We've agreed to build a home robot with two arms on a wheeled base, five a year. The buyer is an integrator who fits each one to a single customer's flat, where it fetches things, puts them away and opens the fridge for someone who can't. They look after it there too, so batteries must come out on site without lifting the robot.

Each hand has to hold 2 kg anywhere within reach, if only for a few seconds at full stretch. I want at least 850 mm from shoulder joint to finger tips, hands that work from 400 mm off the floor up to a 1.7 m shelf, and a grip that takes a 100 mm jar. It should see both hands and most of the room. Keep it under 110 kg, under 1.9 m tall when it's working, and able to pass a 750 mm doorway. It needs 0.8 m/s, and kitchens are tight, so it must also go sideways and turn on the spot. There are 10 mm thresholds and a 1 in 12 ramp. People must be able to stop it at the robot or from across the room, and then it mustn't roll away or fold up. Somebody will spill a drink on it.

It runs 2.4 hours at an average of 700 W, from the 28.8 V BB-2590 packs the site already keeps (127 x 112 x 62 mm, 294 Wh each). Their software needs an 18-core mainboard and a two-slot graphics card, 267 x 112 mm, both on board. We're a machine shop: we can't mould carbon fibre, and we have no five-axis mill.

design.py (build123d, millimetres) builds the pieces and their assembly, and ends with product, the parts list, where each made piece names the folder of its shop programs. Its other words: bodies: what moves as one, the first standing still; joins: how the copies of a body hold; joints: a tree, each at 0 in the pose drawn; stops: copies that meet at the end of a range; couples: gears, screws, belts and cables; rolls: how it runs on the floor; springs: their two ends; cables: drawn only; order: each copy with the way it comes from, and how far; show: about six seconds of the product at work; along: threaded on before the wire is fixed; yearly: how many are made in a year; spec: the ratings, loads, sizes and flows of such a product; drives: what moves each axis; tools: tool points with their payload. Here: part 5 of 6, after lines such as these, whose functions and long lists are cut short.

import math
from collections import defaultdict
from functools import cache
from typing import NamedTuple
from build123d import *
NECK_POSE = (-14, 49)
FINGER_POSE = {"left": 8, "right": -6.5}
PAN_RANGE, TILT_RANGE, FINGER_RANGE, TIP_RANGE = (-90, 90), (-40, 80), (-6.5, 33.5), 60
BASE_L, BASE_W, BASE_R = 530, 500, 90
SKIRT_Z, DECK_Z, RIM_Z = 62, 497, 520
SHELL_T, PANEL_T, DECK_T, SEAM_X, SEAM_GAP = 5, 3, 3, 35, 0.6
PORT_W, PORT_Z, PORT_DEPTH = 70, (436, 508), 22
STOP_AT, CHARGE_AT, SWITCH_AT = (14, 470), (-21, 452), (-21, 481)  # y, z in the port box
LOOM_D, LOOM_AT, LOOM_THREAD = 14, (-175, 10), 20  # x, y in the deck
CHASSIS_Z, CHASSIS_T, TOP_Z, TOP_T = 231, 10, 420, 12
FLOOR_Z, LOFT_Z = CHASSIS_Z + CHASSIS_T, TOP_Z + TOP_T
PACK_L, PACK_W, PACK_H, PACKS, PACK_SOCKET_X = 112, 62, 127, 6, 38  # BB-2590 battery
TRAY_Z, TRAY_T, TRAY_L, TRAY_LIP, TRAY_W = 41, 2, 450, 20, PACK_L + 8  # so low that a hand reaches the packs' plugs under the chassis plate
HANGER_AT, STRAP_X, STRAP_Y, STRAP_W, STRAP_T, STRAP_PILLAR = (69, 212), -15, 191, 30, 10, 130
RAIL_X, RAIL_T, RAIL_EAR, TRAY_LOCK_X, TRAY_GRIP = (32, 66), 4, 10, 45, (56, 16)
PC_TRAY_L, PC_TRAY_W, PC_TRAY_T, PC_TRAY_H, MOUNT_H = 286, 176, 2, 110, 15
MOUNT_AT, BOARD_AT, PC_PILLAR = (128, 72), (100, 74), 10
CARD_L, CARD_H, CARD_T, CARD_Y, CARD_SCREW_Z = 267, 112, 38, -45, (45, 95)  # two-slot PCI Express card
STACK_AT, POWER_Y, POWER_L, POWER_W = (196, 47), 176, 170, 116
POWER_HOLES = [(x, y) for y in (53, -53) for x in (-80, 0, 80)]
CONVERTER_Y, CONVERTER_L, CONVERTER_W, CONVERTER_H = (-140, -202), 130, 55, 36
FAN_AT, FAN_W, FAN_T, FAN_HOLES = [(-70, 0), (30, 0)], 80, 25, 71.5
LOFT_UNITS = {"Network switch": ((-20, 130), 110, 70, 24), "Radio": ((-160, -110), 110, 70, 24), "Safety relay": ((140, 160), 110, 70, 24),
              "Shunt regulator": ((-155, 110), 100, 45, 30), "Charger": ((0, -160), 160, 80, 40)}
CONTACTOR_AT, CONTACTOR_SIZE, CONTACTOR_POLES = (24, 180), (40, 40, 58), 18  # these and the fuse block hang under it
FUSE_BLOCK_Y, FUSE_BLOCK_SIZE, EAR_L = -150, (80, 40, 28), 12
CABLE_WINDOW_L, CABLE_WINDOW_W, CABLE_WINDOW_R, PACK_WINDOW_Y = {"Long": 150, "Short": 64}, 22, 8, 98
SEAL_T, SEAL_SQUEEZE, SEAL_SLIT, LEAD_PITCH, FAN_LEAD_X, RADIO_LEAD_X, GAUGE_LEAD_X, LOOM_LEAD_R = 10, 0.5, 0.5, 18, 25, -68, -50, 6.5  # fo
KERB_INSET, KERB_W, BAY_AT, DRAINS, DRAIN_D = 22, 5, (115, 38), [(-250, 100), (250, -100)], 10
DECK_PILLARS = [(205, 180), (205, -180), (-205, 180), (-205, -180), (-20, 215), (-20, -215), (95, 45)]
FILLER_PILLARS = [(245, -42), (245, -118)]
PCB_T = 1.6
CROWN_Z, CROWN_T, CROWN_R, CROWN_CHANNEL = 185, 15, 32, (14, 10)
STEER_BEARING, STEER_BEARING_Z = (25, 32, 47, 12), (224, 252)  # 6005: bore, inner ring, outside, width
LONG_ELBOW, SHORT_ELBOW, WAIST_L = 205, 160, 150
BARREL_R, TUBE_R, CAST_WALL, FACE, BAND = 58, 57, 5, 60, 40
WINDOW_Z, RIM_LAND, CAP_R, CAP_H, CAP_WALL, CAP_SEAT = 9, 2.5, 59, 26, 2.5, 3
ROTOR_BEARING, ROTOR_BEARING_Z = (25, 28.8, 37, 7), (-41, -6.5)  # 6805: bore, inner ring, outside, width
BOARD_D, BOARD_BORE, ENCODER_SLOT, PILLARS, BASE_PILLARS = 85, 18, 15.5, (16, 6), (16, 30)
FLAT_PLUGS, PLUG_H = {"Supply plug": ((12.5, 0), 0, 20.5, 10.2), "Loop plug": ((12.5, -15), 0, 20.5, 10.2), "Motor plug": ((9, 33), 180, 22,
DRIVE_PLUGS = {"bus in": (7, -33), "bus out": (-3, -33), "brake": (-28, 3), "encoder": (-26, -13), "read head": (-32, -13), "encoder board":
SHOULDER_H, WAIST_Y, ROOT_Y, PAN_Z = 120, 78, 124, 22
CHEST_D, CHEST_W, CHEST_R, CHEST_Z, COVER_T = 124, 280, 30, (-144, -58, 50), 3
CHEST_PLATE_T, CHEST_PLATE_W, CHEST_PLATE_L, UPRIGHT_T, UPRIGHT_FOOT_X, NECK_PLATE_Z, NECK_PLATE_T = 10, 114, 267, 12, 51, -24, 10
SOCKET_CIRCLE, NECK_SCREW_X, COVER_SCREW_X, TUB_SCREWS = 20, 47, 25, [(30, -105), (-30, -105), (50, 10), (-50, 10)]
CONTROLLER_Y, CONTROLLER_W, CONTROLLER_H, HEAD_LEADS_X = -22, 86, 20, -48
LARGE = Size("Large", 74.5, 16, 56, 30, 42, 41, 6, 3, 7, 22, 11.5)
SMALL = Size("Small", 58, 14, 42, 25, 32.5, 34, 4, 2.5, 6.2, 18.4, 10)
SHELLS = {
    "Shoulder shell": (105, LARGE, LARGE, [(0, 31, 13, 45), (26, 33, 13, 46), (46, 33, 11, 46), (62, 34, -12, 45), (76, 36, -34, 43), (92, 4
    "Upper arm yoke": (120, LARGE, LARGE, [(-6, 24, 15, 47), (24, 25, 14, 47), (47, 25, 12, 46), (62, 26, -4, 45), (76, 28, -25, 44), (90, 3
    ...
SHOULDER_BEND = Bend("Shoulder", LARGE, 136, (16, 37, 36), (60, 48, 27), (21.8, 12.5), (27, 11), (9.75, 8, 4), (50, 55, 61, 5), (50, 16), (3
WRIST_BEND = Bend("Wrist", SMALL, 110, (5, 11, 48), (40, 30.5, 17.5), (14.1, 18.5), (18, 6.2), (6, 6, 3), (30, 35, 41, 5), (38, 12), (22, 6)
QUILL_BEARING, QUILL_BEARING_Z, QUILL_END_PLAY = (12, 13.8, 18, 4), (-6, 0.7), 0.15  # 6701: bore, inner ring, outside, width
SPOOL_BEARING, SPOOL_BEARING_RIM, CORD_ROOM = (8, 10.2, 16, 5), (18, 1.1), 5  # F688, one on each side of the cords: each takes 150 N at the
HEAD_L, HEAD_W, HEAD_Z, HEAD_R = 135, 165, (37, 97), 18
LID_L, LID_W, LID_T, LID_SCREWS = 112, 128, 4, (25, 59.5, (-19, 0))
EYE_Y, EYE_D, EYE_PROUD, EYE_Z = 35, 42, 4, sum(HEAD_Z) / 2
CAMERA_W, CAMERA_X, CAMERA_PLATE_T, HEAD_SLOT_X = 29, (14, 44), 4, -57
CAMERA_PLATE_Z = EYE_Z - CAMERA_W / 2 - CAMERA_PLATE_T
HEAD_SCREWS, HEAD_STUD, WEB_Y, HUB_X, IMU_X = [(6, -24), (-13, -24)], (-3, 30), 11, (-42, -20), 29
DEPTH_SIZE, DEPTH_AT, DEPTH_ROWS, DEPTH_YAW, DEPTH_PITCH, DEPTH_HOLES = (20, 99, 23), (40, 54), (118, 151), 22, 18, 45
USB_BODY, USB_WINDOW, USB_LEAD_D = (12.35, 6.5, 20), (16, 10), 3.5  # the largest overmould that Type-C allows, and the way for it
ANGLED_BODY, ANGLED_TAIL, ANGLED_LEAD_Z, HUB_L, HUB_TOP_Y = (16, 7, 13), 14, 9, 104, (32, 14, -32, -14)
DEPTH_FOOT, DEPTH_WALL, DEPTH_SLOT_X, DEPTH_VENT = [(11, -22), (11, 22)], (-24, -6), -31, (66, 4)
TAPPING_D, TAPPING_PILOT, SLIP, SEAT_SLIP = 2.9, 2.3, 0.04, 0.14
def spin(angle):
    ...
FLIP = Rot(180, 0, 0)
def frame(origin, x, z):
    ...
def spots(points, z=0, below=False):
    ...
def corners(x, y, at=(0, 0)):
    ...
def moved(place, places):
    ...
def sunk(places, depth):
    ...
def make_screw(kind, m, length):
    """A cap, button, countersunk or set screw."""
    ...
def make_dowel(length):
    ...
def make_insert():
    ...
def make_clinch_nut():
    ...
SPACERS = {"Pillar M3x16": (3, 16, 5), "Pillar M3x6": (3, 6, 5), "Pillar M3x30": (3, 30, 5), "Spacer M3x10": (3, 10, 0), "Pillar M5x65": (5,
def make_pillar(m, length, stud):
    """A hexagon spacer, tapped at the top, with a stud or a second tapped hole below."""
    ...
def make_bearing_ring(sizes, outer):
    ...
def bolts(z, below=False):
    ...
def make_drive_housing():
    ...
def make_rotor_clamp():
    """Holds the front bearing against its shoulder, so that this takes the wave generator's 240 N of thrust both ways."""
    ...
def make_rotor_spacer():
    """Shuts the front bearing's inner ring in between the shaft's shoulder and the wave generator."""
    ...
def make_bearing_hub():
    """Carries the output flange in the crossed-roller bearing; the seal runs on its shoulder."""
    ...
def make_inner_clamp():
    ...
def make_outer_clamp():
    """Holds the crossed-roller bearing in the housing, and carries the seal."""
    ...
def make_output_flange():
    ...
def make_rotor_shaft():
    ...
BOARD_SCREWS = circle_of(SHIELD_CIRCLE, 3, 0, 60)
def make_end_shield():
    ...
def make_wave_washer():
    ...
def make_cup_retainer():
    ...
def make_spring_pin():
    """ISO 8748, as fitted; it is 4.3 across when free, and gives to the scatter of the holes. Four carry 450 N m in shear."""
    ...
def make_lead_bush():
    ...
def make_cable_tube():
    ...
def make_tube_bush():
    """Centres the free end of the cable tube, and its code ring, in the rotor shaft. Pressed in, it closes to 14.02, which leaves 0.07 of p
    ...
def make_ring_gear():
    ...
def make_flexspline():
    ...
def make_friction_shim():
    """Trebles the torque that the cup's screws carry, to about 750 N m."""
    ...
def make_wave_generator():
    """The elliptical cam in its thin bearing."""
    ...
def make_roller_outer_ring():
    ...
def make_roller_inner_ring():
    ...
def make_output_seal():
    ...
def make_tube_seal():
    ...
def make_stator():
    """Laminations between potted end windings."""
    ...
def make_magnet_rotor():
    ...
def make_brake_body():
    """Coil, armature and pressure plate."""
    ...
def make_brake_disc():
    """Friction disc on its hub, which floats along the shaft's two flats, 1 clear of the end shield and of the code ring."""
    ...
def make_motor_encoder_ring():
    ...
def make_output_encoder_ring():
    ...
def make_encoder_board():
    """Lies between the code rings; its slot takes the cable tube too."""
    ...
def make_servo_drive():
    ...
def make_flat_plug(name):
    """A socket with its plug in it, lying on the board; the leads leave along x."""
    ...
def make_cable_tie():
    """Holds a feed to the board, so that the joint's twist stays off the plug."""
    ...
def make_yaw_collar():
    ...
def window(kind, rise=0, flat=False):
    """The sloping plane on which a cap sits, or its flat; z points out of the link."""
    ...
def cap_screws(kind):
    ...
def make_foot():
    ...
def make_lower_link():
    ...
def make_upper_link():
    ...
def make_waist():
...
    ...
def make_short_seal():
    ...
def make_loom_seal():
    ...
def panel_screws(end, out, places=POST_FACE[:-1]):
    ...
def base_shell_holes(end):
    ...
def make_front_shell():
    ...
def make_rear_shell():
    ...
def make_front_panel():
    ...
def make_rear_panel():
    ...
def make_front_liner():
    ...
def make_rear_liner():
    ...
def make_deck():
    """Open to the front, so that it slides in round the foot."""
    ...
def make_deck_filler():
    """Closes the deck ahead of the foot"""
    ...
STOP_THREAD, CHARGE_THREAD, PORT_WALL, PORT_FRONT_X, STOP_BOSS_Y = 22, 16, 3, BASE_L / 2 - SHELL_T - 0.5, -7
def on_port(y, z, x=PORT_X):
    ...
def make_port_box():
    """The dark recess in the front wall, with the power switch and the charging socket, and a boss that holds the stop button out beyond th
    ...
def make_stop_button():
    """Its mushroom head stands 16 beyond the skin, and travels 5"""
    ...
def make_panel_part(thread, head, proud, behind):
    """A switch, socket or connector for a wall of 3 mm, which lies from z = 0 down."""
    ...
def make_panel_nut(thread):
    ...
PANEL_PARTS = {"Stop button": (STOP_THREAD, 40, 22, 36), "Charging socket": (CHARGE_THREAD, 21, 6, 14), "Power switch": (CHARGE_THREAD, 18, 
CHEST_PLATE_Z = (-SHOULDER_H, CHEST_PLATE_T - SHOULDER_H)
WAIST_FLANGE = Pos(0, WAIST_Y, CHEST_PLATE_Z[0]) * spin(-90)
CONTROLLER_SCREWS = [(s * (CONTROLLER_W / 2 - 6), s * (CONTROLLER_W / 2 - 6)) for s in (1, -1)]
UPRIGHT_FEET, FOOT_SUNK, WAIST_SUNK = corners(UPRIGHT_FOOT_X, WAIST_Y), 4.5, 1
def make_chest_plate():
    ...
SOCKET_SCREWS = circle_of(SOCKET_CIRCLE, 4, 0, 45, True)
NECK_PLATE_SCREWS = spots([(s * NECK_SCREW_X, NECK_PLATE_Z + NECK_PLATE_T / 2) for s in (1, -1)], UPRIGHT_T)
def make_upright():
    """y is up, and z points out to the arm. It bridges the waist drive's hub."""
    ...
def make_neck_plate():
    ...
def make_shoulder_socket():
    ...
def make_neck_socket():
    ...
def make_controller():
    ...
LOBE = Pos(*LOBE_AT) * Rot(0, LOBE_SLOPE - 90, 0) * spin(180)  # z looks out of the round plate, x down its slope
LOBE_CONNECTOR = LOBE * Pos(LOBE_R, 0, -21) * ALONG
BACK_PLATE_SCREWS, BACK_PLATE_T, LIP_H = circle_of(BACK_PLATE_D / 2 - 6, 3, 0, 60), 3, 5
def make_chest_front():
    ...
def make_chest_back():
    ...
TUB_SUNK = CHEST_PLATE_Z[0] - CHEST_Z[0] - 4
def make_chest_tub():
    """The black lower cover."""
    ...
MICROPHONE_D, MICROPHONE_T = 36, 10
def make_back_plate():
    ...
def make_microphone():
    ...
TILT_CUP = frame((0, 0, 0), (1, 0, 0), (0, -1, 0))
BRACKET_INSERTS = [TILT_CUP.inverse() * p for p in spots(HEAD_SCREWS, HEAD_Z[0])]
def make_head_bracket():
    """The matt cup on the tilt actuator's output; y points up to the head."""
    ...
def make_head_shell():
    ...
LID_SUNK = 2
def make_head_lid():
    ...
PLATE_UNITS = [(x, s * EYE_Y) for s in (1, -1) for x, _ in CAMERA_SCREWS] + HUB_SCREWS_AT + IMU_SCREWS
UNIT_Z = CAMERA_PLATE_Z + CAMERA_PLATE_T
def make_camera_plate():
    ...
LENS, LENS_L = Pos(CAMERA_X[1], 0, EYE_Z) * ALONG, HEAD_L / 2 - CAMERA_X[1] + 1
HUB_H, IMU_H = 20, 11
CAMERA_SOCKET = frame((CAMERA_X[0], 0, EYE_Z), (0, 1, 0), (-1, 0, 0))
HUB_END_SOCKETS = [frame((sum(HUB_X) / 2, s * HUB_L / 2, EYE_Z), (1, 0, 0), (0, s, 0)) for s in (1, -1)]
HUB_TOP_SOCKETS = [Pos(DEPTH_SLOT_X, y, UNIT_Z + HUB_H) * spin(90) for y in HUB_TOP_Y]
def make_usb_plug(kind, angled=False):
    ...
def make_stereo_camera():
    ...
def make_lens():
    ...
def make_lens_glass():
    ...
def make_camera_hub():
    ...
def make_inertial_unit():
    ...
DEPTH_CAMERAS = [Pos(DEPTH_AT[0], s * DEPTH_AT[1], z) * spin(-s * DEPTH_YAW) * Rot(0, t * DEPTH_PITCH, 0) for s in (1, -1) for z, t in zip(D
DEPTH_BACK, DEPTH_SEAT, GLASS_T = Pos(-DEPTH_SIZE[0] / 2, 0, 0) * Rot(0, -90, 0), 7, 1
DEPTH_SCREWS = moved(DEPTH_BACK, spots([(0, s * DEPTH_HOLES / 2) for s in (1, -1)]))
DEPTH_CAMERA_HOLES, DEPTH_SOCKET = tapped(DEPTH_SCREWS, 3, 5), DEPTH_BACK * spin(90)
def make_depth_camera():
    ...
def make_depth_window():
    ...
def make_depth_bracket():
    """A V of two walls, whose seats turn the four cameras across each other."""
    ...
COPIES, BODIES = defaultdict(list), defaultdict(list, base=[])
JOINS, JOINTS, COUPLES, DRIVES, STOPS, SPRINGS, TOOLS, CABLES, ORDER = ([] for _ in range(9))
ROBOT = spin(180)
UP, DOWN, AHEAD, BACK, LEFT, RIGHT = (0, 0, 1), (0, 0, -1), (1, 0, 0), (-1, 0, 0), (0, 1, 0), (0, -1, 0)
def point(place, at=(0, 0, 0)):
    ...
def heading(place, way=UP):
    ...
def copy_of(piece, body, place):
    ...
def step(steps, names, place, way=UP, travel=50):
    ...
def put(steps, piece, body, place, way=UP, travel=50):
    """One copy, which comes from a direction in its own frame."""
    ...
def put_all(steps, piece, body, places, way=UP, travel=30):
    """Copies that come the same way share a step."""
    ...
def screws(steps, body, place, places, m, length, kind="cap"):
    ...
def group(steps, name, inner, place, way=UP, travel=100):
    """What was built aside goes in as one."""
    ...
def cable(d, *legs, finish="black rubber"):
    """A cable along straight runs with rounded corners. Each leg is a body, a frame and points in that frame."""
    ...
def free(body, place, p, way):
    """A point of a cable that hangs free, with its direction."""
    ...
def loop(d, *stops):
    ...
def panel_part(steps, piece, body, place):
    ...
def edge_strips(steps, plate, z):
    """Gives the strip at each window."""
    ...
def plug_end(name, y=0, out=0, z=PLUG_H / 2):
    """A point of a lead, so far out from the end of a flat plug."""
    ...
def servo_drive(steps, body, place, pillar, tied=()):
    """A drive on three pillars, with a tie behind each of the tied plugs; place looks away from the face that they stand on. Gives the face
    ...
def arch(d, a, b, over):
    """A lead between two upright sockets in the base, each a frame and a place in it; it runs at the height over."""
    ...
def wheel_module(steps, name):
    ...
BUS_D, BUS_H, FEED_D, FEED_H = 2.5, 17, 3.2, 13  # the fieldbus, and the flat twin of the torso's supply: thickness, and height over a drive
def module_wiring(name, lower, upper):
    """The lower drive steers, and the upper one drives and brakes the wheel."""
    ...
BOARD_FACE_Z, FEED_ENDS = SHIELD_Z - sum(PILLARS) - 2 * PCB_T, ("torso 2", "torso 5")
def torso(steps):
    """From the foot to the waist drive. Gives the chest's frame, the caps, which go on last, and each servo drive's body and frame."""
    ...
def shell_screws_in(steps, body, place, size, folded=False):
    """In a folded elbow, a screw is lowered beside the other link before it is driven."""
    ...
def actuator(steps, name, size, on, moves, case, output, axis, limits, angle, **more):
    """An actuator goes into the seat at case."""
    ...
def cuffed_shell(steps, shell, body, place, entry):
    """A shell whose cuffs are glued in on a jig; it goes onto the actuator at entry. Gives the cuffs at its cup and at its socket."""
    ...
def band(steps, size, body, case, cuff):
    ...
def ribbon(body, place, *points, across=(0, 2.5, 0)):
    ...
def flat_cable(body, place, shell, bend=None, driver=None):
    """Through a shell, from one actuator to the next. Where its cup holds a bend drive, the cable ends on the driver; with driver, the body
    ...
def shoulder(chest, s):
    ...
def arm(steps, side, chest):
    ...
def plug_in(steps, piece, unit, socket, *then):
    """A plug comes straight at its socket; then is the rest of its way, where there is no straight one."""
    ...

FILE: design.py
def head(steps, place):
    put(steps, "Head shell", "head", place, UP, 20)
    inside, top = [], []
    put(inside, "Camera plate", "head", place * Pos(0, 0, CAMERA_PLATE_Z))
    eyes = [place * Pos(0, s * EYE_Y) for s in (1, -1)]
    cameras = put_all(inside, "Stereo camera", "head", eyes)
    hub = put(inside, "Camera hub", "head", place)
    put(inside, "Inertial unit", "head", place)
    screws(inside, "head", place, spots(PLATE_UNITS, CAMERA_PLATE_Z, True), 3, 8)
    group(steps, "camera plate", inside, place, UP, 55)
    screws(steps, "head", place, spots(HEAD_SCREWS, UNIT_Z), 4, 22)
    screws(steps, "head", place, spots([HEAD_STUD], UNIT_Z), TAPPING_D, 13)
    for camera, eye, angle, port in zip(cameras, eyes, (0, 180), moved(place, HUB_END_SOCKETS)):
        socket = eye * CAMERA_SOCKET * spin(angle)
        plug_in(steps, "Camera plug", camera, socket, heading(place, (0, 0, 45)))
        plug_in(steps, "Angled plug", hub, port, heading(place, (0, 0, 11)), heading(port, (0, 0, -25)), heading(place, (0, 0, 35)))
        cable(USB_LEAD_D, ("head", socket, (ANGLED_TAIL, 0, ANGLED_LEAD_Z), (HUB_L / 2 + ANGLED_LEAD_Z - EYE_Y, 0, ANGLED_LEAD_Z)), ("head", port, (ANGLED_TAIL, 0, ANGLED_LEAD_Z)))
    for port in moved(place, HUB_TOP_SOCKETS):
        plug_in(steps, "Straight plug", hub, port)
    for lens in (eye * LENS for eye in eyes):
        step(steps, [copy_of("Fisheye lens", "head", lens), copy_of("Lens glass", "head", lens)], lens, UP, 35)
    put(top, "Depth bracket", "head", place)
    for camera in moved(place, DEPTH_CAMERAS):
        name, _ = step(top, [copy_of("Depth camera", "head", camera), copy_of("Depth camera window", "head", camera)], camera, AHEAD, 6)
        screws(top, "head", camera, sunk(DEPTH_SCREWS, -DEPTH_SEAT), 3, 10)
        plug_in(top, "Straight plug", name, camera * DEPTH_SOCKET)
    lid = place * Pos(0, 0, HEAD_Z[1])
    put(top, "Head lid", "head", lid, DOWN, 15)
    screws(top, "head", lid, spots(DEPTH_FOOT, 0, True), TAPPING_D, 13)
    group(steps, "head top", top, place, UP, 20)
    screws(steps, "head", lid, spots(corners(*LID_SCREWS), LID_T - LID_SUNK), TAPPING_D, 9.5)
    cable(3, ("head", place, *((x, 0, UNIT_Z + IMU_H / 2) for x in (IMU_X - 12, HUB_X[1]))))
    for camera, y in zip(DEPTH_CAMERAS, HUB_TOP_Y):  # the plugs at the hub's end pass through the lid's slot
        socket, length = place * camera * DEPTH_SOCKET, USB_BODY[2]
        cable(USB_LEAD_D, ("head", socket, (0, 0, length), (0, 0, length + 10)), ("head", place, (DEPTH_SLOT_X, y, min(camera.position.Z, DEPTH_ROWS[1] - 22) + 2), (DEPTH_SLOT_X, y, UNIT_Z + HUB_H + length)))

def neck(steps, chest):
    """The pan and tilt actuators on their plate. Gives the head's frame."""
    bench, axis, bracket = [], chest * Pos(0, 0, PAN_Z), []
    case, turned = axis * FLIP, axis * spin(NECK_POSE[0])
    place = turned * frame((0, 0, SHELLS["Wrist shell"][0]), DOWN, LEFT)
    tilt = turned * Pos(0, 0, SHELLS["Wrist shell"][0])
    skull = tilt * Rot(0, NECK_POSE[1], 0)
    put(bench, "Neck socket", "chest", case)
    actuator(bench, "neck pan", SMALL, "chest", "neck", case, place * socket_of("Wrist shell"), axis, PAN_RANGE, NECK_POSE[0])
    shell_screws_in(bench, "chest", case, SMALL)
    cuff, _ = cuffed_shell(bench, "Wrist shell", "neck", place, place * socket_of("Wrist shell"))
    shell_screws_in(bench, "neck", place * socket_of("Wrist shell"), SMALL)
    actuator(bench, "neck tilt", SMALL, "neck", "head", place, skull * TILT_CUP, tilt * Rot(-90, 0, 0), TILT_RANGE, NECK_POSE[1])
    shell_screws_in(bench, "neck", place, SMALL)
    cup = put(bracket, "Head bracket", "head", skull * TILT_CUP)
    JOINS.extend([insert, cup, "press"] for insert in put_all(bracket, "Insert M4", "head", moved(skull * TILT_CUP, BRACKET_INSERTS), UP, 12))  # knurled, and set with heat
    group(bench, "head bracket", bracket, skull, RIGHT, 30)
    shell_screws_in(bench, "head", skull * TILT_CUP, SMALL)
    band(bench, SMALL._replace(name="Neck"), "neck", place, cuff)
    plate = chest * Pos(0, 0, NECK_PLATE_Z)
    put(bench, "Neck plate", "chest", plate, DOWN, 15)
    screws(bench, "chest", plate, SOCKET_SCREWS, 5, 20)
    group(steps, "neck", bench, chest, UP, 90)
    flat_cable("neck", place, "Wrist shell")
    return skull


def upper_body(steps, chest):
    bench, back = [], []
    put(bench, "Chest plate", "chest", chest)
    uprights = [chest * frame((0, s * (WAIST_Y - UPRIGHT_T / 2), 0), (-s, 0, 0), (0, s, 0)) for s in (1, -1)]
    put_all(bench, "Upright", "chest", uprights, LEFT)
    screws(bench, "chest", chest, spots(UPRIGHT_FEET, CHEST_PLATE_Z[0] + FOOT_SUNK, True), 4, 16)
    put(bench, "Chest tub", "chest", chest, DOWN, 95)
    screws(bench, "chest", chest, spots(TUB_SCREWS, CHEST_Z[0] + TUB_SUNK, True), 4, 12)
    group(steps, "chest frame", bench, chest, UP, 45)
    screws(steps, "chest", chest * WAIST_FLANGE, bolts(CHEST_PLATE_T - WAIST_SUNK), 5, 16)
    levels = [CHEST_PLATE_Z[1] + k * CONTROLLER_H for k in range(4)]
    for z in levels[:3]:
        put(steps, "Arm controller", "chest", chest * Pos(0, CONTROLLER_Y, z), UP, 170)
    screws(steps, "chest", chest * Pos(0, CONTROLLER_Y), spots(CONTROLLER_SCREWS, levels[3]), 4, 70)
    for s, upright in zip((1, -1), uprights):
        put(steps, "Shoulder socket", "chest", shoulder(chest, s) * FLIP, DOWN, 15)
        screws(steps, "chest", upright, SOCKET_SCREWS, 5, 20)
    skull = neck(steps, chest)
    for upright in uprights:
        screws(steps, "chest", upright, NECK_PLATE_SCREWS, 4, 20)
    for side in ("left", "right"):
        arm(steps, side, chest)
    put(steps, "Chest front", "chest", chest, AHEAD, 70)
    put(back, "Chest back", "chest", chest)
    panel_part(back, "Loom connector", "chest", chest * LOBE_CONNECTOR)
    group(steps, "chest back", back, chest, BACK, 70)
    screws(steps, "chest", chest, spots(corners(COVER_SCREW_X, WAIST_Y), CHEST_Z[2]), 4, 10, "button")
    lid = []
    plate = put(lid, "Back plate", "chest", chest * LOBE)
    JOINS.append([put(lid, "Microphone", "chest", chest * LOBE, DOWN, 15), plate, "glue"])
    group(steps, "back plate", lid, chest * LOBE, UP, 20)
    screws(steps, "chest", chest * LOBE, sunk(BACK_PLATE_SCREWS, 1.2 - BACK_PLATE_T), TAPPING_D, 9.5)
    head(steps, skull)

    front, plug = CONTROLLER_W / 2, chest * LOBE_CONNECTOR * Pos(0, 0, -PANEL_PARTS["Loom connector"][3])
    for y, s, z in ((12, 1, levels[0] + 10), (-44, -1, levels[1] + 10)):
        ribbon("chest", chest, (front, y, z), (front + 7, y, z), (front + 7, y, -42), (front + 1, s * 42, -30), (front + 1, s * 42, 0), (0, s * 58, 0), (0, s * (ROOT_Y - LARGE.half_l + 1.5), 0), across=(0, 0, 1.5))
    ribbon("chest", chest, (0, 0, levels[3]), (0, 0, PAN_Z - SMALL.half_l + 1.5))
    for d, pin, y, z, colour in ((3.5, 2, -14, 14, "red"), (3, -2, -8, 15, "blue")):  # 24 V and Ethernet come to the top controller and are passed down
        cable(d, ("chest", plug, (-6, pin, 0), (-6, pin, -14)), ("chest", chest, (-70, y, levels[2] + z), (-front, y, levels[2] + z)), finish=f"{colour} rubber")
        for k, lane in enumerate((y - 40, y - 26)):
            cable(2.5, ("chest", chest, (-front, lane, levels[k] + 10), (-front - 9, lane, levels[k] + 10), (-front - 9, lane, levels[k + 1] + 10), (-front, lane, levels[k + 1] + 10)), finish=f"{colour} rubber")
    cable(2, ("chest", plug, (6, 0, 0), (6, 0, -8)), ("chest", chest * LOBE, (8, 0, -24), (8, 0, -MICROPHONE_T)))
    for d, y, bulge in ((4, 12, 14), (4, 0, 22), (2.5, -12, 40), (2.5, -6.5, 29), (2, 6, 5)):  # the camera hub's two USB leads, its 12 V and return, and its earth
        cable(d, ("head", skull, (HUB_X[0], y, UNIT_Z + 8), (HEAD_SLOT_X, y, UNIT_Z + 8), (HEAD_SLOT_X, y, HEAD_Z[0] - 2)))
        inside_head = CABLES.pop()["through"]
        cable(d, ("chest", chest, (HEAD_LEADS_X, y, CHEST_Z[2] + 4), (HEAD_LEADS_X, y, -2)), ("chest", plug, (0, -y / 2, -26), (0, -y / 2, 0)))
        CABLES[-1]["through"][:0] = [*inside_head, free("neck", chest, (HEAD_LEADS_X - bulge, y + 5, 122), DOWN)]


def base(steps):
    bench, packs, computer = [], [], []
    edge_strips(bench, put(bench, "Chassis plate", "base", ROBOT), FLOOR_Z)
    put_all(bench, "Post", "base", moved(ROBOT * Pos(0, 0, FLOOR_Z), POSTS))
    screws(bench, "base", ROBOT, post_screws(CHASSIS_Z, True), 6, 20)
    for name in WHEELS:
        wheel_module(bench, name)
    put_all(bench, "Hanger M6x190", "base", moved(ROBOT, spots(corners(*HANGER_AT), CHASSIS_Z, True)), UP, 15)
    for angle in (0, 180):
        rail, place = [], ROBOT * Pos(0, 0, TRAY_Z - RAIL_T) * spin(angle)
        strip = put(rail, "Battery rail", "base", place)
        JOINS.append([put(rail, "Clinch nut", "base", place * Pos(*TRAY_LOCKS[0]) * FLIP, UP, 10), strip, "press"])
        group(bench, strip.lower(), rail, place, DOWN, 20)
    screws(bench, "base", ROBOT, spots(corners(*HANGER_AT), TRAY_Z - RAIL_T, True), 6, 16)
    floor = ROBOT * Pos(0, 0, TRAY_Z + TRAY_T)
    put(packs, "Battery tray", "base", ROBOT * Pos(0, 0, TRAY_Z) * spin(90))
    put_all(packs, "Pillar M5x130", "base", moved(floor, spots(STRAP_ENDS)))
    screws(packs, "base", floor, spots(STRAP_ENDS, -TRAY_T, True), 5, 10, "button")
    rows = [(k - (PACKS - 1) / 2) * (PACK_W + 0.2) for k in range(PACKS)]
    for y in rows:
        put(packs, "Battery", "base", floor * Pos(0, y), UP, 140)
    strap, top = [], floor * Pos(STRAP_X, 0, STRAP_PILLAR)
    bar = put(strap, "Battery strap", "base", top)
    JOINS.append([put(strap, "Battery pad", "base", top * FLIP, UP, 10), bar, "glue"])
    group(packs, "strap", strap, top, UP, 15)
    screws(packs, "base", floor, spots(STRAP_ENDS, STRAP_PILLAR + STRAP_T), 5, 16, "button")
    group(bench, "batteries", packs, ROBOT, LEFT, TRAY_L + 30)
    for lock in spots(TRAY_LOCKS):
        bench.append({"put": screws([], "base", floor, [lock], 4, 10), "path": [[0, 0, 13], heading(floor, (0, math.copysign(60, lock.position.Y), 0))]})
    stacks = {}
    for name, stack in STACKS.items():
        lower = servo_drive(bench, "base", ROBOT * stack, BASE_PILLARS[0])
        stacks[name] = lower, servo_drive(bench, "base", lower, BASE_PILLARS[1])
        screws(bench, "base", stacks[name][1], BOARD_SCREWS, 3, 5)
        module_wiring(name, *stacks[name])
    power = ROBOT * Pos(0, POWER_Y, FLOOR_Z + PILLARS[0] + PCB_T)
    put_all(bench, f"Pillar M3x{PILLARS[0]}", "base", moved(ROBOT, spots(POWER_SCREWS, FLOOR_Z)), UP, 12)
    put(bench, "Power board", "base", power * Pos(0, 0, -PCB_T), UP, 190)
    screws(bench, "base", power, spots(POWER_HOLES), 3, 5)
    for piece, y in zip(("Computer converter", "Arm converter"), CONVERTER_Y):
        put(bench, piece, "base", ROBOT * Pos(0, y, FLOOR_Z), UP, 190)
        screws(bench, "base", ROBOT * Pos(0, y, FLOOR_Z), ears(CONVERTER_L, EAR_T), 4, 10)
    put_all(bench, "Rubber mount", "base", moved(ROBOT, spots(corners(*MOUNT_AT), FLOOR_Z)), UP, 12)
    tray = ROBOT * Pos(0, 0, FLOOR_Z + MOUNT_H)
    put(computer, "Computer tray", "base", tray)
    put_all(computer, f"Spacer M3x{PC_PILLAR}", "base", moved(tray, spots(corners(*BOARD_AT), PC_TRAY_T)), UP, 12)
    screws(computer, "base", tray, spots(corners(*BOARD_AT), 0, True), 3, 5)
    put(computer, "Mainboard", "base", tray, UP, 110)
    screws(computer, "base", tray, spots(corners(*BOARD_AT), MAINBOARD_Z + PCB_T), 3, 5)
    put(computer, "Graphics card", "base", tray, UP, 110)
    screws(computer, "base", tray, BRACE_SCREWS, 3, 5)
    group(bench, "computer", computer, ROBOT, UP, 170)
    screws(bench, "base", tray, spots(corners(*MOUNT_AT), PC_TRAY_T), 4, 6)
    group(steps, "chassis", bench, ROBOT)
    return rows, stacks, power, tray


def base_skin(steps):
    loft, port = ROBOT * Pos(0, 0, LOFT_Z), []
    for at in FAN_AT:
        put(steps, "Fan", "base", loft * Pos(*at), UP, 15)
        screws(steps, "base", loft * Pos(*at), spots(FAN_SCREWS, FAN_T), 4, 35)
    for piece, (at, length, *_) in LOFT_UNITS.items():
        put(steps, piece, "base", loft * Pos(*at), UP, 15)
        screws(steps, "base", loft * Pos(*at), ears(length, EAR_T), 4, 10)
    JOINS.extend([tube, "Top plate-1", "glue"] for tube in put_all(steps, "Drain tube", "base", moved(ROBOT, spots(DRAINS)), DOWN, LOFT_Z - CROWN_Z))
    steps.append({"put": [gutter := copy_of("Gutter", "base", loft)], "in_place": "opened"})
    JOINS.append([gutter, "Top plate-1", "glue"])
    put(port, "Port box", "base", ROBOT)
    panel_part(port, "Charging socket", "base", ROBOT * on_port(*CHARGE_AT))
    panel_part(port, "Power switch", "base", ROBOT * on_port(*SWITCH_AT))
    panel_part(port, "Stop button", "base", ROBOT * on_port(*STOP_AT, PORT_FRONT_X))
    group(steps, "port", port, ROBOT, UP, 15)
    screws(steps, "base", ROBOT, spots(PORT_SCREWS, PORT_Z[0]), 4, 12)
    put_all(steps, "Pillar M5x65", "base", moved(loft, spots(DECK_PILLARS + FILLER_PILLARS)), UP, 50)
    deck, cover = ROBOT * Pos(0, 0, DECK_Z), []
    put(cover, "Deck", "base", deck)
    panel_part(cover, "Loom connector", "base", deck * Pos(*LOOM_AT, DECK_T))
    group(steps, "deck", cover, deck, BACK, 160)
    put(steps, "Deck filler", "base", deck, UP, 10)
    screws(steps, "base", deck, spots(DECK_PILLARS + FILLER_PILLARS, DECK_T), 5, 10, "button")
    for end, word in ((1, "Front"), (-1, "Rear")):
        half = []
        shell = put(half, f"{word} shell", "base", ROBOT)
        JOINS.append([put(half, f"{word} liner", "base", ROBOT, UP, 25), shell, "glue"])
        group(steps, f"{word} half", half, ROBOT, (end, 0, 0), 310)
        screws(steps, "base", ROBOT, sunk(base_shell_holes(end).places, 0.3), 4, 12, "countersunk")
        put(steps, f"{word} panel", "base", ROBOT, (end, 0, 0), 260)
        screws(steps, "base", ROBOT, panel_screws(end, PANEL_T), 4, 16, "button")


def torso_wiring(power, boards):
    """One feed serves drives 1 and 2, and one drives 3 to 5; each runs on from a drive's loop plug to the next one's supply plug. Feeds and fieldbus pass through the hollow shafts."""
    middle, far = BOARD_FACE_Z + FACE, BOARD_FACE_Z - BAND - FACE  # the axes of a drive's own link and of the next, seen from its board
    waist = WAIST_L + BOARD_FACE_Z

    def through(k, lane, h):
        (on, board), (moves, _) = boards[k:k + 2]
        return (on, board, (*lane, h)), (moves, board, (*lane, far))

    def from_outlet(name, *points):
        x, y = POWER_PLUGS[name]
        return ("base", power, (x, y, 0), (x, y, points[0][2] - power.position.Z)), ("base", ROBOT, *points)

    supply = lambda y, out=0, z=PLUG_H / 2: plug_end("Supply plug", y, out, z)
    looped, passing, bus_lane, (x, y) = (1.8, 1.7), (1.8, -1.7), (-3, 0), DRIVE_PLUGS["bus in"]
    cable(FEED_D, *from_outlet("lower torso", (78, 100, 338), (120, 62, 338)), (*boards[0], supply(-50, 20), supply(0, 20), supply(0)), finish="red rubber")
    cable(FEED_D, *from_outlet("upper torso", (55, 100, 343), (118, 56, 343)), *through(0, passing, FEED_H), (*boards[1], (120, -5, middle), (62, -5, FEED_H)), *through(1, passing, FEED_H),
          (*boards[2], (105, 0, middle), supply(0, 25), supply(0)), finish="red rubber")
    for k in range(4):
        here, there, last = boards[k], boards[k + 1], k == 3
        if k != 1:
            cable(FEED_D, (*here, plug_end("Loop plug"), plug_end("Loop plug", 0, 14), supply(5, 14, FEED_H)), *through(k, looped, FEED_H),
                  (*there, *([(0, 0, waist - 25), supply(0, 14, 28), supply(0, 14)] if last else [(105, 0, middle), supply(0, 25)]), supply(0)), finish="red rubber")
        cable(BUS_D, (*here, (*DRIVE_PLUGS["bus out"], 0), (*DRIVE_PLUGS["bus out"], BUS_H)), *through(k, bus_lane, BUS_H),
              (*there, *([(0, -5, waist - 20), (x, y, 25)] if last else [(105, -10, middle), (68, -14, BUS_H), (x, y, BUS_H)]), (x, y, 0)))


def base_wiring(rows, stacks, power, tray, foot_drive, chest):
    here = lambda *points: ("base", ROBOT, *points)
    rise = lambda plug, z: ("base", power, (*POWER_PLUGS[plug], 0), (*POWER_PLUGS[plug], z - power.position.Z))
    drop = lambda plug, z: ("base", power, (*POWER_PLUGS[plug], z - power.position.Z), (*POWER_PLUGS[plug], 0))
    side = lambda unit, s: LOFT_UNITS[unit][0][1] + s * LOFT_UNITS[unit][2] / 2  # y of a unit's left or right face
    end = lambda unit: LOFT_UNITS[unit][0][0] + LOFT_UNITS[unit][1] / 2  # x of its front face
    switch, radio, safety, charger = side("Network switch", -1), side("Radio", 1), side("Safety relay", -1), side("Charger", 1)
    top, under, level, (well_x, well), (shaft_x, shaft) = TRAY_Z + TRAY_T + PACK_H + PACK_PLUG, CHASSIS_Z - 12, LOFT_Z + 14, LOFT_WINDOW_AT, PORT_WINDOW_AT
    brick, board, card = FLOOR_Z + CONVERTER_H, MAINBOARD_Z + PCB_T, FLOOR_Z + MOUNT_H + CARD_Z + CARD_H
    ports = tray * Pos(sum(PORTS_X) / 2, 0, board + PORTS_H)
    port = lambda y, z: ("base", ports, (0, y, 0), (0, y, z - ports.position.Z))

    # Each pack has a lead to the power board, and one with its thermistor and gauge to the charger
    for y, (x, plug_y) in zip([*rows[:4], *rows[:3:-1]], PACK_PLUGS):
        cable(3.5, here((PACK_SOCKET_X, y + 3, top), (PACK_SOCKET_X, y + 3, under), (x, PACK_WINDOW_Y, under), (x, PACK_WINDOW_Y, 290)), ("base", power, (x, plug_y, 290 - power.position.Z), (x, plug_y, 0)), finish="red rubber")
        cable(3, here((PACK_SOCKET_X, -y - 3, top), (PACK_SOCKET_X, -y - 3, under + 4), (x, -PACK_WINDOW_Y, under + 4), (x, -PACK_WINDOW_Y, level), (x, charger, level)), finish="grey rubber")
    x, (y, z) = PORT_X - PANEL_PARTS["Charging socket"][3], CHARGE_AT
    cable(3, here((x, y, z), (x - 14, y, z), (x - 44, 0, z), (102, 0, z), (102, charger - 15, z), (end("Charger"), charger - 15, z)), finish="red rubber")
    cable(2, port(30, 413), here((GAUGE_LEAD_X, -PACK_WINDOW_Y, 413), (GAUGE_LEAD_X, -PACK_WINDOW_Y, level), (GAUGE_LEAD_X, charger, level)), finish="blue rubber")

    # The drives' rail, the fieldbus and the converters
    for x, y in POWER_STUDS:
        cable(7, ("base", power, (x, y, STUD_H), (x, y, TOP_Z - CONTACTOR_SIZE[2] - power.position.Z)), finish="red rubber")
    for name, z, *way in (("front left", 330, (84, 100), (118, 66)), ("front right", 322, (72, 96), (118, 58)), ("rear left", 322, (-72, 96)), ("rear right", 330, (-84, 100), (-130, 60), (-160, -22))):
        upper = stacks[name][1]
        cable(4, rise(name, z), here(*((x, y, z) for x, y in way)), ("base", upper, plug_end("Supply plug", 0, 14, z - upper.position.Z), plug_end("Supply plug", 0, 14), plug_end("Supply plug")))
    for row, y, over in (("rear", 24, 336), ("front", 17, 368)):
        (left_lower, left_upper), (right_lower, _) = stacks[f"{row} left"], stacks[f"{row} right"]
        arch(BUS_D, (ports, (0, y)), (left_upper, DRIVE_PLUGS["bus in"]), over)
        arch(BUS_D, (left_lower, DRIVE_PLUGS["bus out"]), (right_lower, DRIVE_PLUGS["bus in"]), left_lower.position.Z + BUS_H + 7)
    arch(BUS_D, (stacks["front right"][1], DRIVE_PLUGS["bus out"]), (foot_drive, DRIVE_PLUGS["bus in"]), 326)
    for plug, lane, x, y in (("12 V", -CONTACTOR_AT[0], -50, CONVERTER_Y[0]), ("24 V", 0, 50, CONVERTER_Y[1])):
        cable(4, rise(plug, 349), here((lane, 120, 349), (lane, 80, 394), (x, -70, 394), (x, y, 394), (x, y, brick)), finish="red rubber")
    cable(4, rise("shunt", 356), here((60, 130, 356), (well_x - LEAD_PITCH, well, 356), (well_x - LEAD_PITCH, well, level), (-125, well, level), (-125, side("Shunt regulator", -1), level)), finish="red rubber")

    # 12 V, through the fuse block
    fuses_x, fuses_y, y = FUSE_BLOCK_SIZE[0] / 2, FUSE_BLOCK_Y + FUSE_BLOCK_SIZE[1] / 2, CONVERTER_Y[0]
    cable(5, here((58, y, brick), (58, y, 405), (fuses_x, y, 405)), finish="yellow rubber")
    cable(4, here((0, fuses_y, 400), (0, -75, 400), (*SUPPLY_AT, 400)), ("base", tray, (*SUPPLY_AT, board + 13)), finish="yellow rubber")
    cable(4, here((25, fuses_y, card + 15), (25, -80, card + 15), (112, CARD_Y, card + 15), (112, CARD_Y, card)), finish="yellow rubber")
    cable(3, here((-fuses_x, y, 405), (RADIO_LEAD_X, y, 405), (RADIO_LEAD_X, -PACK_WINDOW_Y, 405), (RADIO_LEAD_X, -PACK_WINDOW_Y, level), (end("Radio"), -PACK_WINDOW_Y, level)), finish="yellow rubber")
    for k, colour in enumerate(("yellow", "blue")):
        cable(3, here((-118 - 4 * k, radio, level), (-118 - 4 * k, 47 + 4 * k, level), (-36 - 4 * k, 47 + 4 * k, level), (-36 - 4 * k, switch, level)), finish=f"{colour} rubber")
    cable(3, port(38, 380), here((well_x, well, 380), (well_x, well, level), (well_x, switch, level)), finish="blue rubber")
    for (x, y), lane in zip(FAN_AT, (-FAN_LEAD_X, FAN_LEAD_X)):
        for dx, colour in ((-0.8, "black"), (0.8, "red")):
            z, side_y = LOFT_Z + 7, y - FAN_W / 2
            cable(1.5, ("base", ROBOT * Pos(dx, 0), (x + 20, side_y, z), (x + 20, side_y - 12, z), (lane, 14 - PACK_WINDOW_Y, z), (lane, -PACK_WINDOW_Y, z), (lane, -PACK_WINDOW_Y, 412), (lane, fuses_y, 412)), finish=f"{colour} rubber")

    # The stop circuit
    x, (y, z) = PORT_FRONT_X - PANEL_PARTS["Stop button"][3], STOP_AT
    cable(3, here((x, y, z), (x - 18, y, z), (186, 90, level), (186, safety, level)), finish="red rubber")
    cable(3, here((end("Radio"), radio - 7, level), (-90, radio - 7, level), (-70, -70, level), (80, -70, level), (80, 80, level), (95, 105, level), (95, safety, level)), finish="red rubber")
    x, (y, z) = PORT_X - PANEL_PARTS["Power switch"][3], SWITCH_AT
    cable(3, here((x, y, z), (x - 18, y, z), (shaft_x, shaft, z), (shaft_x, shaft, 377), (-60, 140, 377)), drop("switch", 377), finish="red rubber")
    cable(3, here((shaft_x + LEAD_PITCH, safety, level), (shaft_x + LEAD_PITCH, shaft, level), (shaft_x + LEAD_PITCH, shaft, 372)), drop("safety", 372), finish="red rubber")
    cable(2, port(50, 406), here((shaft_x - LEAD_PITCH, shaft, 406), (shaft_x - LEAD_PITCH, shaft, level), (shaft_x - LEAD_PITCH, safety, level)), finish="grey rubber")
    for k, s in ((1, -1), (2, 1)):
        x, y = s * (CONTACTOR_AT[0] + CONTACTOR_SIZE[1] / 2), CONTACTOR_AT[1]
        cable(3, here((x, y, 395), (x + 14 * s, y, 395)), drop(f"contactor {k}", 395), finish="grey rubber")
    cable(2, rise("remote", 369), here((-70, 110, 369), (-70, 80, 399), (-56, -70, 399), (-56, CONVERTER_Y[0] - 12, 399), (-56, CONVERTER_Y[0] - 12, brick)), finish="grey rubber")

    # To the loom: three USB leads, Ethernet, 12 V and 24 V
    plug_z = DECK_Z + DECK_T - PANEL_PARTS["Loom connector"][3]
    for k, (d, z, colour, leg) in enumerate((
            (4, 352, "blue", port(3, 352)), (3, level + 6, "blue", here((-68, switch, level + 6), (-68, 82, level + 6), (-100, 82, level + 6))), (2, 341, "blue", port(10, 341)),
            (4, 346, "blue", port(-4, 346)), (4, 375, "red", here((-52, CONVERTER_Y[1], brick), (-52, CONVERTER_Y[1], 375), (-180, -90, 375))), (3, 405, "yellow", here((-25, fuses_y, 405), (-25, -78, 405))))):
        x, y, _ = point(Pos(*LOOM_AT) * spin(60 * k), (LOOM_LEAD_R, 0, 0))
        cable(d, leg, here((x, y, z), (x, y, plug_z)), finish=f"{colour} rubber")

    # The loom hangs in a loop behind the base, which the straight torso takes up, and comes over the rim into an angled plug
    (_, head_d, proud, _), (x, y), rear = PANEL_PARTS["Loom connector"], LOOM_AT, -BASE_L / 2
    hanging = [((-160, -270, RIM_Z), (-0.12, -0.08, -1)), ((-232, -250, 350), (-0.7, 0.6, -1)), ((rear - 10, -190, 288), (-0.28, 1, -0.6)), ((rear - 15, -80, 260), LEFT), ((rear - 26, y - 10, 380), (-0.16, 0.22, 1)),
               ((rear - 40, y, 482), UP), ((rear - 25.5, y, RIM_Z - 2.5), (1, 0, 1)), ((rear + 10, y, RIM_Z + 12), AHEAD), ((x - head_d / 2, y, DECK_Z + DECK_T + LOOM_D), (1, 0, -0.3))]
    loop(LOOM_D, ("chest", chest * LOBE_CONNECTOR, (0, 0, proud), UP), ("chest", ROBOT, (-100, -113, 1130), (-0.16, -0.5, -1)), *(("base", ROBOT, *stop) for stop in hanging))


def robot():
    rows, stacks, power, tray = base(ORDER)
    chest, caps, boards = torso(ORDER)
    for kind, body, place in caps:
        name = copy_of(f"{kind.capitalize()} cap", body, place)
        step(ORDER, [name], place * window(kind), UP, 35)
        screws(ORDER, body, place, sunk(cap_screws(kind), -CAP_SEAT), 3, 10)
    base_skin(ORDER)
    upper_body(ORDER, chest)
    torso_wiring(power, boards)
    base_wiring(rows, stacks, power, tray, boards[0][1], chest)


robot()


def copies(piece, shape):
    return [place * shape for place in COPIES[piece]]


if __name__ == "__main__":
    assembly = Compound(children=[
        *copies("Chassis plate", make_chassis_plate()),  # Chassis plate
        *copies("Post", make_post()),  # Post
        *copies("Steering motor", make_steering_motor()),  # Steering motor
        *copies("Steering shaft", make_steering_shaft()),  # Steering shaft
        *copies("Steering pinion", make_steering_pinion()),  # Steering pinion
        *copies("Key", make_key()),  # Key
        *copies("End washer", make_end_washer()),  # End washer
        *copies("Fork leg", make_fork_leg()),  # Fork leg
        *copies("Fork crown", make_fork_crown()),  # Fork crown
        *copies("Steering gear", make_steering_gear()),  # Steering gear
        *copies("Steering spindle", make_steering_spindle()),  # Steering spindle
        *copies("Motor guard", make_motor_guard()),  # Motor guard
        *copies("Wheel motor", make_wheel_motor()),  # Wheel motor
        *copies("Wheel flange", make_wheel_flange()),  # Wheel flange
        *copies("Wheel hub", make_wheel_hub()),  # Wheel hub
        *copies("Tyre", make_tyre()),  # Tyre
        *copies("Steering housing", make_steering_housing()),  # Steering housing
        *copies("Steering bearing outer", make_bearing_ring(STEER_BEARING, True)),  # Steering bearing outer
        *copies("Steering bearing inner", make_bearing_ring(STEER_BEARING, False)),  # Steering bearing inner
        *copies("Steering spacer", make_steering_spacer()),  # Steering spacer
        *copies("Steering encoder ring", make_steering_encoder_ring()),  # Steering encoder ring
        *copies("Steering cap", make_steering_cap()),  # Steering cap
        *copies("Steering read head", make_steering_read_head()),  # Steering read head
        *copies("Slip ring body", make_slip_ring_body()),  # Slip ring body
        *copies("Slip ring rotor", make_slip_ring_rotor()),  # Slip ring rotor
        *copies("Battery rail", make_battery_rail()),  # Battery rail
        *copies("Battery tray", make_battery_tray()),  # Battery tray
        *copies("Battery", make_battery()),  # Battery
        *copies("Battery strap", make_battery_strap()),  # Battery strap
        *copies("Battery pad", make_battery_pad()),  # Battery pad
        *copies("Servo drive", make_servo_drive()),  # Servo drive
        *copies("Supply plug", make_flat_plug("Supply plug")),  # Supply plug
        *copies("Loop plug", make_flat_plug("Loop plug")),  # Loop plug
        *copies("Cable tie", make_cable_tie()),  # Cable tie
        *copies("Motor plug", make_flat_plug("Motor plug")),  # Motor plug
        *copies("Power board", make_power_board()),  # Power board
        *copies("Computer converter", make_converter()),  # Computer converter
        *copies("Arm converter", make_converter()),  # Arm converter
        *copies("Rubber mount", make_rubber_mount()),  # Rubber mount
        *copies("Computer tray", make_computer_tray()),  # Computer tray
        *copies("Mainboard", make_mainboard()),  # Mainboard
        *copies("Graphics card", make_graphics_card()),  # Graphics card
        *copies("Top plate", make_top_plate()),  # Top plate
        *copies("Long edge strip", make_edge_strip("Long")),  # Long edge strip
        *copies("Short edge strip", make_edge_strip("Short")),  # Short edge strip
        *copies("Long seal", make_long_seal()),  # Long seal
        *copies("Short seal", make_short_seal()),  # Short seal
        *copies("Loom seal", make_loom_seal()),  # Loom seal
        *copies("Contactor", eared_box(*CONTACTOR_SIZE)),  # Contactor
        *copies("Fuse block", eared_box(*FUSE_BLOCK_SIZE)),  # Fuse block
        *copies("Drive housing", make_drive_housing()),  # Drive housing
        *copies("Ring gear", make_ring_gear()),  # Ring gear
        *copies("Stator", make_stator()),  # Stator
        *copies("Rotor shaft", make_rotor_shaft()),  # Rotor shaft
        *copies("Magnet rotor", make_magnet_rotor()),  # Magnet rotor
        *copies("End shield", make_end_shield()),  # End shield
        *copies("Lead bush", make_lead_bush()),  # Lead bush

        *copies("Wave washer", make_wave_washer()),  # Wave washer
        *copies("Tube bush", make_tube_bush()),  # Tube bush
        *copies("Rotor bearing outer", make_bearing_ring(ROTOR_BEARING, True)),  # Rotor bearing outer
        *copies("Rotor bearing inner", make_bearing_ring(ROTOR_BEARING, False)),  # Rotor bearing inner
        *copies("Rotor clamp", make_rotor_clamp()),  # Rotor clamp
        *copies("Rotor spacer", make_rotor_spacer()),  # Rotor spacer
        *copies("Wave generator", make_wave_generator()),  # Wave generator
        *copies("Roller bearing outer", make_roller_outer_ring()),  # Roller bearing outer
        *copies("Roller bearing inner", make_roller_inner_ring()),  # Roller bearing inner
        *copies("Bearing hub", make_bearing_hub()),  # Bearing hub
        *copies("Inner clamp", make_inner_clamp()),  # Inner clamp
        *copies("Outer clamp", make_outer_clamp()),  # Outer clamp
        *copies("Output seal", make_output_seal()),  # Output seal
        *copies("Output flange", make_output_flange()),  # Output flange
        *copies("Cable tube", make_cable_tube()),  # Cable tube
        *copies("Friction shim", make_friction_shim()),  # Friction shim
        *copies("Flexspline", make_flexspline()),  # Flexspline
        *copies("Spring pin", make_spring_pin()),  # Spring pin
        *copies("Cup retainer", make_cup_retainer()),  # Cup retainer
        *copies("Tube seal", make_tube_seal()),  # Tube seal
        *copies("Brake body", make_brake_body()),  # Brake body
        *copies("Brake disc", make_brake_disc()),  # Brake disc
        *copies("Motor encoder ring", make_motor_encoder_ring()),  # Motor encoder ring
        *copies("Output encoder ring", make_output_encoder_ring()),  # Output encoder ring
        *copies("Encoder board", make_encoder_board()),  # Encoder board
        *copies("Yaw collar", make_yaw_collar()),  # Yaw collar
        *copies("Foot", make_foot()),  # Foot
        *copies("Lower link", make_lower_link()),  # Lower link
        *copies("Upper link", make_upper_link()),  # Upper link
        *copies("Waist", make_waist()),  # Waist
        *copies("Long cap", make_long_cap()),  # Long cap
        *copies("Short cap", make_short_cap()),  # Short cap
        *copies("Fan", make_fan()),  # Fan
        *copies("Network switch", make_loft_unit("Network switch")),  # Network switch
        *copies("Radio", make_loft_unit("Radio")),  # Radio
        *copies("Shunt regulator", make_loft_unit("Shunt regulator", 5)),  # Shunt regulator
        *copies("Safety relay", make_loft_unit("Safety relay")),  # Safety relay
        *copies("Charger", make_loft_unit("Charger", 9)),  # Charger
        *copies("Gutter", make_gutter()),  # Gutter
        *copies("Drain tube", make_drain_tube()),  # Drain tube
        *copies("Port box", make_port_box()),  # Port box
        *copies("Charging socket", make_panel_part(*PANEL_PARTS["Charging socket"])),  # Charging socket
        *copies("Power switch", make_panel_part(*PANEL_PARTS["Power switch"])),  # Power switch
        *copies("Stop button", make_stop_button()),  # Stop button
        *copies("Deck", make_deck()),  # Deck
        *copies("Loom connector", make_panel_part(*PANEL_PARTS["Loom connector"])),  # Loom connector
        *copies("Deck filler", make_deck_filler()),  # Deck filler
        *copies("Front shell", make_front_shell()),  # Front shell
        *copies("Front liner", make_front_liner()),  # Front liner
        *copies("Front panel", make_front_panel()),  # Front panel
        *copies("Rear shell", make_rear_shell()),  # Rear shell
        *copies("Rear liner", make_rear_liner()),  # Rear liner
        *copies("Rear panel", make_rear_panel()),  # Rear panel
        *copies("Chest plate", make_chest_plate()),  # Chest plate
        *copies("Upright", make_upright()),  # Upright
        *copies("Chest tub", make_chest_tub()),  # Chest tub
        *copies("Arm controller", make_controller()),  # Arm controller
        *copies("Shoulder socket", make_shoulder_socket()),  # Shoulder socket
        *copies("Neck socket", make_neck_socket()),  # Neck socket
        *copies("Small actuator case", make_actuator_half(SMALL, False)),  # Small actuator case
        *copies("Small actuator output", make_actuator_half(SMALL, True)),  # Small actuator output
        *copies("Wrist shell", make_wrist_shell()),  # Wrist shell
        *copies("Small cuff", make_small_cuff()),  # Small cuff
        *copies("Head bracket", make_head_bracket()),  # Head bracket
        *copies("Neck band", make_small_band()),  # Neck band
        *copies("Neck plate", make_neck_plate()),  # Neck plate
        *copies("Large actuator case", make_actuator_half(LARGE, False)),  # Large actuator case
        *copies("Large actuator output", make_actuator_half(LARGE, True)),  # Large actuator output
        *copies("Shoulder shell", make_shoulder_shell()),  # Shoulder shell
        *copies("Large cuff", make_large_cuff()),  # Large cuff
        *copies("Upper arm yoke", make_upper_arm_yoke()),  # Upper arm yoke
        *copies("Large band", make_large_band()),  # Large band
        *copies("Upper arm shell", make_upper_arm_shell()),  # Upper arm shell
        *copies("Forearm shell", make_forearm_shell()),  # Forearm shell
        *copies("Small band", make_small_band()),  # Small band
        *copies("Shoulder drive housing", make_shoulder_drive_housing()),  # Shoulder drive housing
        *copies("Shoulder gear seat", make_shoulder_gear_seat()),  # Shoulder gear seat
        *copies("Shoulder output ring", make_shoulder_output_ring()),  # Shoulder output ring
        *copies("Shoulder bearing clamp", make_shoulder_bearing_clamp()),  # Shoulder bearing clamp
        *copies("Shoulder output flange", make_shoulder_output_flange()),  # Shoulder output flange
        *copies("Shoulder rotor shaft", make_shoulder_rotor_shaft()),  # Shoulder rotor shaft
        *copies("Shoulder cable tube", make_shoulder_cable_tube()),  # Shoulder cable tube
        *copies("Shoulder ring gear", make_bend_ring_gear(SHOULDER_BEND)),  # Shoulder ring gear
        *copies("Shoulder flexspline", make_bend_flexspline(SHOULDER_BEND)),  # Shoulder flexspline
        *copies("Shoulder wave generator", make_bend_wave_generator(SHOULDER_BEND)),  # Shoulder wave generator
        *copies("Shoulder stator", make_bend_stator(SHOULDER_BEND)),  # Shoulder stator
        *copies("Shoulder magnet rotor", make_bend_magnet_rotor(SHOULDER_BEND)),  # Shoulder magnet rotor
        *copies("Shoulder roller bearing outer", make_bearing_ring(SHOULDER_BEND.roller, True)),  # Shoulder roller bearing outer
        *copies("Shoulder roller bearing inner", make_bearing_ring(SHOULDER_BEND.roller, False)),  # Shoulder roller bearing inner
        *copies("Shoulder driver", make_bend_driver(SHOULDER_BEND)),  # Shoulder driver
        *copies("Wrist drive housing", make_wrist_drive_housing()),  # Wrist drive housing
        *copies("Wrist gear seat", make_wrist_gear_seat()),  # Wrist gear seat
        *copies("Wrist output ring", make_wrist_output_ring()),  # Wrist output ring
        *copies("Wrist bearing clamp", make_wrist_bearing_clamp()),  # Wrist bearing clamp
        *copies("Wrist output flange", make_wrist_output_flange()),  # Wrist output flange
        *copies("Wrist rotor shaft", make_wrist_rotor_shaft()),  # Wrist rotor shaft
        *copies("Wrist cable tube", make_wrist_cable_tube()),  # Wrist cable tube
        *copies("Wrist ring gear", make_bend_ring_gear(WRIST_BEND)),  # Wrist ring gear
        *copies("Wrist flexspline", make_bend_flexspline(WRIST_BEND)),  # Wrist flexspline
        *copies("Wrist wave generator", make_bend_wave_generator(WRIST_BEND)),  # Wrist wave generator
        *copies("Wrist stator", make_bend_stator(WRIST_BEND)),  # Wrist stator
        *copies("Wrist magnet rotor", make_bend_magnet_rotor(WRIST_BEND)),  # Wrist magnet rotor
        *copies("Wrist roller bearing outer", make_bearing_ring(WRIST_BEND.roller, True)),  # Wrist roller bearing outer
        *copies("Wrist roller bearing inner", make_bearing_ring(WRIST_BEND.roller, False)),  # Wrist roller bearing inner
        *copies("Wrist driver", make_bend_driver(WRIST_BEND)),  # Wrist driver
        *copies("Arm rotor bearing outer", make_bearing_ring(QUILL_BEARING, True)),  # Arm rotor bearing outer
        *copies("Arm rotor bearing inner", make_bearing_ring(QUILL_BEARING, False)),  # Arm rotor bearing inner
        *copies("Arm motor encoder ring", make_bend_code_ring("motor")),  # Arm motor encoder ring
        *copies("Arm output encoder ring", make_bend_code_ring("output")),  # Arm output encoder ring
        *copies("Wrist ring", make_wrist_ring()),  # Wrist ring
        *copies("Wrist sleeve", make_wrist_sleeve()),  # Wrist sleeve
        *copies("Sensor adapter", make_sensor_adapter()),  # Sensor adapter
        *copies("Force sensor", make_force_sensor()),  # Force sensor
        *copies("Wrist interface", make_wrist_interface()),  # Wrist interface
        *copies("Tool adapter", make_tool_adapter()),  # Tool adapter
        *copies("Palm", make_palm()),  # Palm
        *copies("Servo case", make_servo_case()),  # Servo case
        *copies("Servo horn", make_servo_horn()),  # Servo horn
        *copies("Servo plate", make_servo_plate()),  # Servo plate
        *copies("Spool", make_spool()),  # Spool
        *copies("Spool bearing outer", make_spool_bearing_outer()),  # Spool bearing outer
        *copies("Spool bearing inner", make_bearing_ring(SPOOL_BEARING, False)),  # Spool bearing inner
        *copies("Distal link", make_distal_link()),  # Distal link
        *copies("Finger pad", make_finger_pad()),  # Finger pad
        *copies("Link pad", make_link_pad()),  # Link pad
        *copies("Hook", make_hook()),  # Hook
        *copies("Proximal link", make_proximal_link()),  # Proximal link
        *copies("Tip spring", make_finger_spring(0)),  # Tip spring
        *copies("Knuckle spring left", make_finger_spring(FINGER_POSE["left"])),  # Knuckle spring left
        *copies("Palm plate", make_palm_plate()),  # Palm plate
        *copies("Knuckle spring right", make_finger_spring(FINGER_POSE["right"])),  # Knuckle spring right
        *copies("Chest front", make_chest_front()),  # Chest front
        *copies("Chest back", make_chest_back()),  # Chest back
        *copies("Back plate", make_back_plate()),  # Back plate
        *copies("Microphone", make_microphone()),  # Microphone
        *copies("Head shell", make_head_shell()),  # Head shell
        *copies("Camera plate", make_camera_plate()),  # Camera plate
        *copies("Stereo camera", make_stereo_camera()),  # Stereo camera
        *copies("Camera hub", make_camera_hub()),  # Camera hub
        *copies("Straight plug", make_usb_plug("C")),  # Straight plug
        *copies("Angled plug", make_usb_plug("C", True)),  # Angled plug
        *copies("Camera plug", make_usb_plug("Micro-B", True)),  # Camera plug
        *copies("Inertial unit", make_inertial_unit()),  # Inertial unit
        *copies("Fisheye lens", make_lens()),  # Fisheye lens
        *copies("Lens glass", make_lens_glass()),  # Lens glass
        *copies("Depth bracket", make_depth_bracket()),  # Depth bracket
        *copies("Depth camera", make_depth_camera()),  # Depth camera
        *copies("Depth camera window", make_depth_window()),  # Depth camera window
        *copies("Head lid", make_head_lid()),  # Head lid
        *copies("Button screw M4x10", make_screw("button", 4, 10)),  # Button screw M4x10
        *copies("Button screw M4x16", make_screw("button", 4, 16)),  # Button screw M4x16
        *copies("Button screw M5x10", make_screw("button", 5, 10)),  # Button screw M5x10
        *copies("Button screw M5x16", make_screw("button", 5, 16)),  # Button screw M5x16
        *copies("Cap screw M2.5x4", make_screw("cap", 2.5, 4)),  # Cap screw M2.5x4
        *copies("Cap screw M2.5x6", make_screw("cap", 2.5, 6)),  # Cap screw M2.5x6
        *copies("Cap screw M2.5x8", make_screw("cap", 2.5, 8)),  # Cap screw M2.5x8
        *copies("Cap screw M2.5x10", make_screw("cap", 2.5, 10)),  # Cap screw M2.5x10
        *copies("Cap screw M2.5x12", make_screw("cap", 2.5, 12)),  # Cap screw M2.5x12
        *copies("Cap screw M3x5", make_screw("cap", 3, 5)),  # Cap screw M3x5
        *copies("Cap screw M3x6", make_screw("cap", 3, 6)),  # Cap screw M3x6
        *copies("Cap screw M3x8", make_screw("cap", 3, 8)),  # Cap screw M3x8
        *copies("Cap screw M3x10", make_screw("cap", 3, 10)),  # Cap screw M3x10
        *copies("Cap screw M3x12", make_screw("cap", 3, 12)),  # Cap screw M3x12
        *copies("Cap screw M3x16", make_screw("cap", 3, 16)),  # Cap screw M3x16
        *copies("Cap screw M3x30", make_screw("cap", 3, 30)),  # Cap screw M3x30
        *copies("Cap screw M4x6", make_screw("cap", 4, 6)),  # Cap screw M4x6
        *copies("Cap screw M4x8", make_screw("cap", 4, 8)),  # Cap screw M4x8
        *copies("Cap screw M4x10", make_screw("cap", 4, 10)),  # Cap screw M4x10
        *copies("Cap screw M4x12", make_screw("cap", 4, 12)),  # Cap screw M4x12
        *copies("Cap screw M4x16", make_screw("cap", 4, 16)),  # Cap screw M4x16
        *copies("Cap screw M4x18", make_screw("cap", 4, 18)),  # Cap screw M4x18
        *copies("Cap screw M4x20", make_screw("cap", 4, 20)),  # Cap screw M4x20
        *copies("Cap screw M4x22", make_screw("cap", 4, 22)),  # Cap screw M4x22
        *copies("Cap screw M4x35", make_screw("cap", 4, 35)),  # Cap screw M4x35
        *copies("Cap screw M4x70", make_screw("cap", 4, 70)),  # Cap screw M4x70
        *copies("Cap screw M5x14", make_screw("cap", 5, 14)),  # Cap screw M5x14
        *copies("Cap screw M5x16", make_screw("cap", 5, 16)),  # Cap screw M5x16
        *copies("Cap screw M5x18", make_screw("cap", 5, 18)),  # Cap screw M5x18
        *copies("Cap screw M5x20", make_screw("cap", 5, 20)),  # Cap screw M5x20
        *copies("Cap screw M5x25", make_screw("cap", 5, 25)),  # Cap screw M5x25
        *copies("Cap screw M5x30", make_screw("cap", 5, 30)),  # Cap screw M5x30
        *copies("Cap screw M6x16", make_screw("cap", 6, 16)),  # Cap screw M6x16
        *copies("Cap screw M6x20", make_screw("cap", 6, 20)),  # Cap screw M6x20
        *copies("Clinch nut", make_clinch_nut()),  # Clinch nut
        *copies("Countersunk screw M2.5x8", make_screw("countersunk", 2.5, 8)),  # Countersunk screw M2.5x8
        *copies("Countersunk screw M2.5x10", make_screw("countersunk", 2.5, 10)),  # Countersunk screw M2.5x10
        *copies("Countersunk screw M3x8", make_screw("countersunk", 3, 8)),  # Countersunk screw M3x8
        *copies("Countersunk screw M3x10", make_screw("countersunk", 3, 10)),  # Countersunk screw M3x10
        *copies("Countersunk screw M4x12", make_screw("countersunk", 4, 12)),  # Countersunk screw M4x12
        *copies("Countersunk screw M5x14", make_screw("countersunk", 5, 14)),  # Countersunk screw M5x14
        *copies("Dowel 4x10", make_dowel(10)),  # Dowel 4x10
        *copies("Dowel 4x12", make_dowel(12)),  # Dowel 4x12
        *copies("Dowel 4x22", make_dowel(22)),  # Dowel 4x22
        *copies("Dowel 4x24", make_dowel(24)),  # Dowel 4x24
        *copies("Hanger M6x190", make_pillar(*SPACERS["Hanger M6x190"])),  # Hanger M6x190
        *copies("Insert M4", make_insert()),  # Insert M4
        *copies("Lock nut", make_lock_nut()),  # Lock nut
        *copies("Panel nut M16", make_panel_nut(16)),  # Panel nut M16
        *copies("Panel nut M20", make_panel_nut(20)),  # Panel nut M20
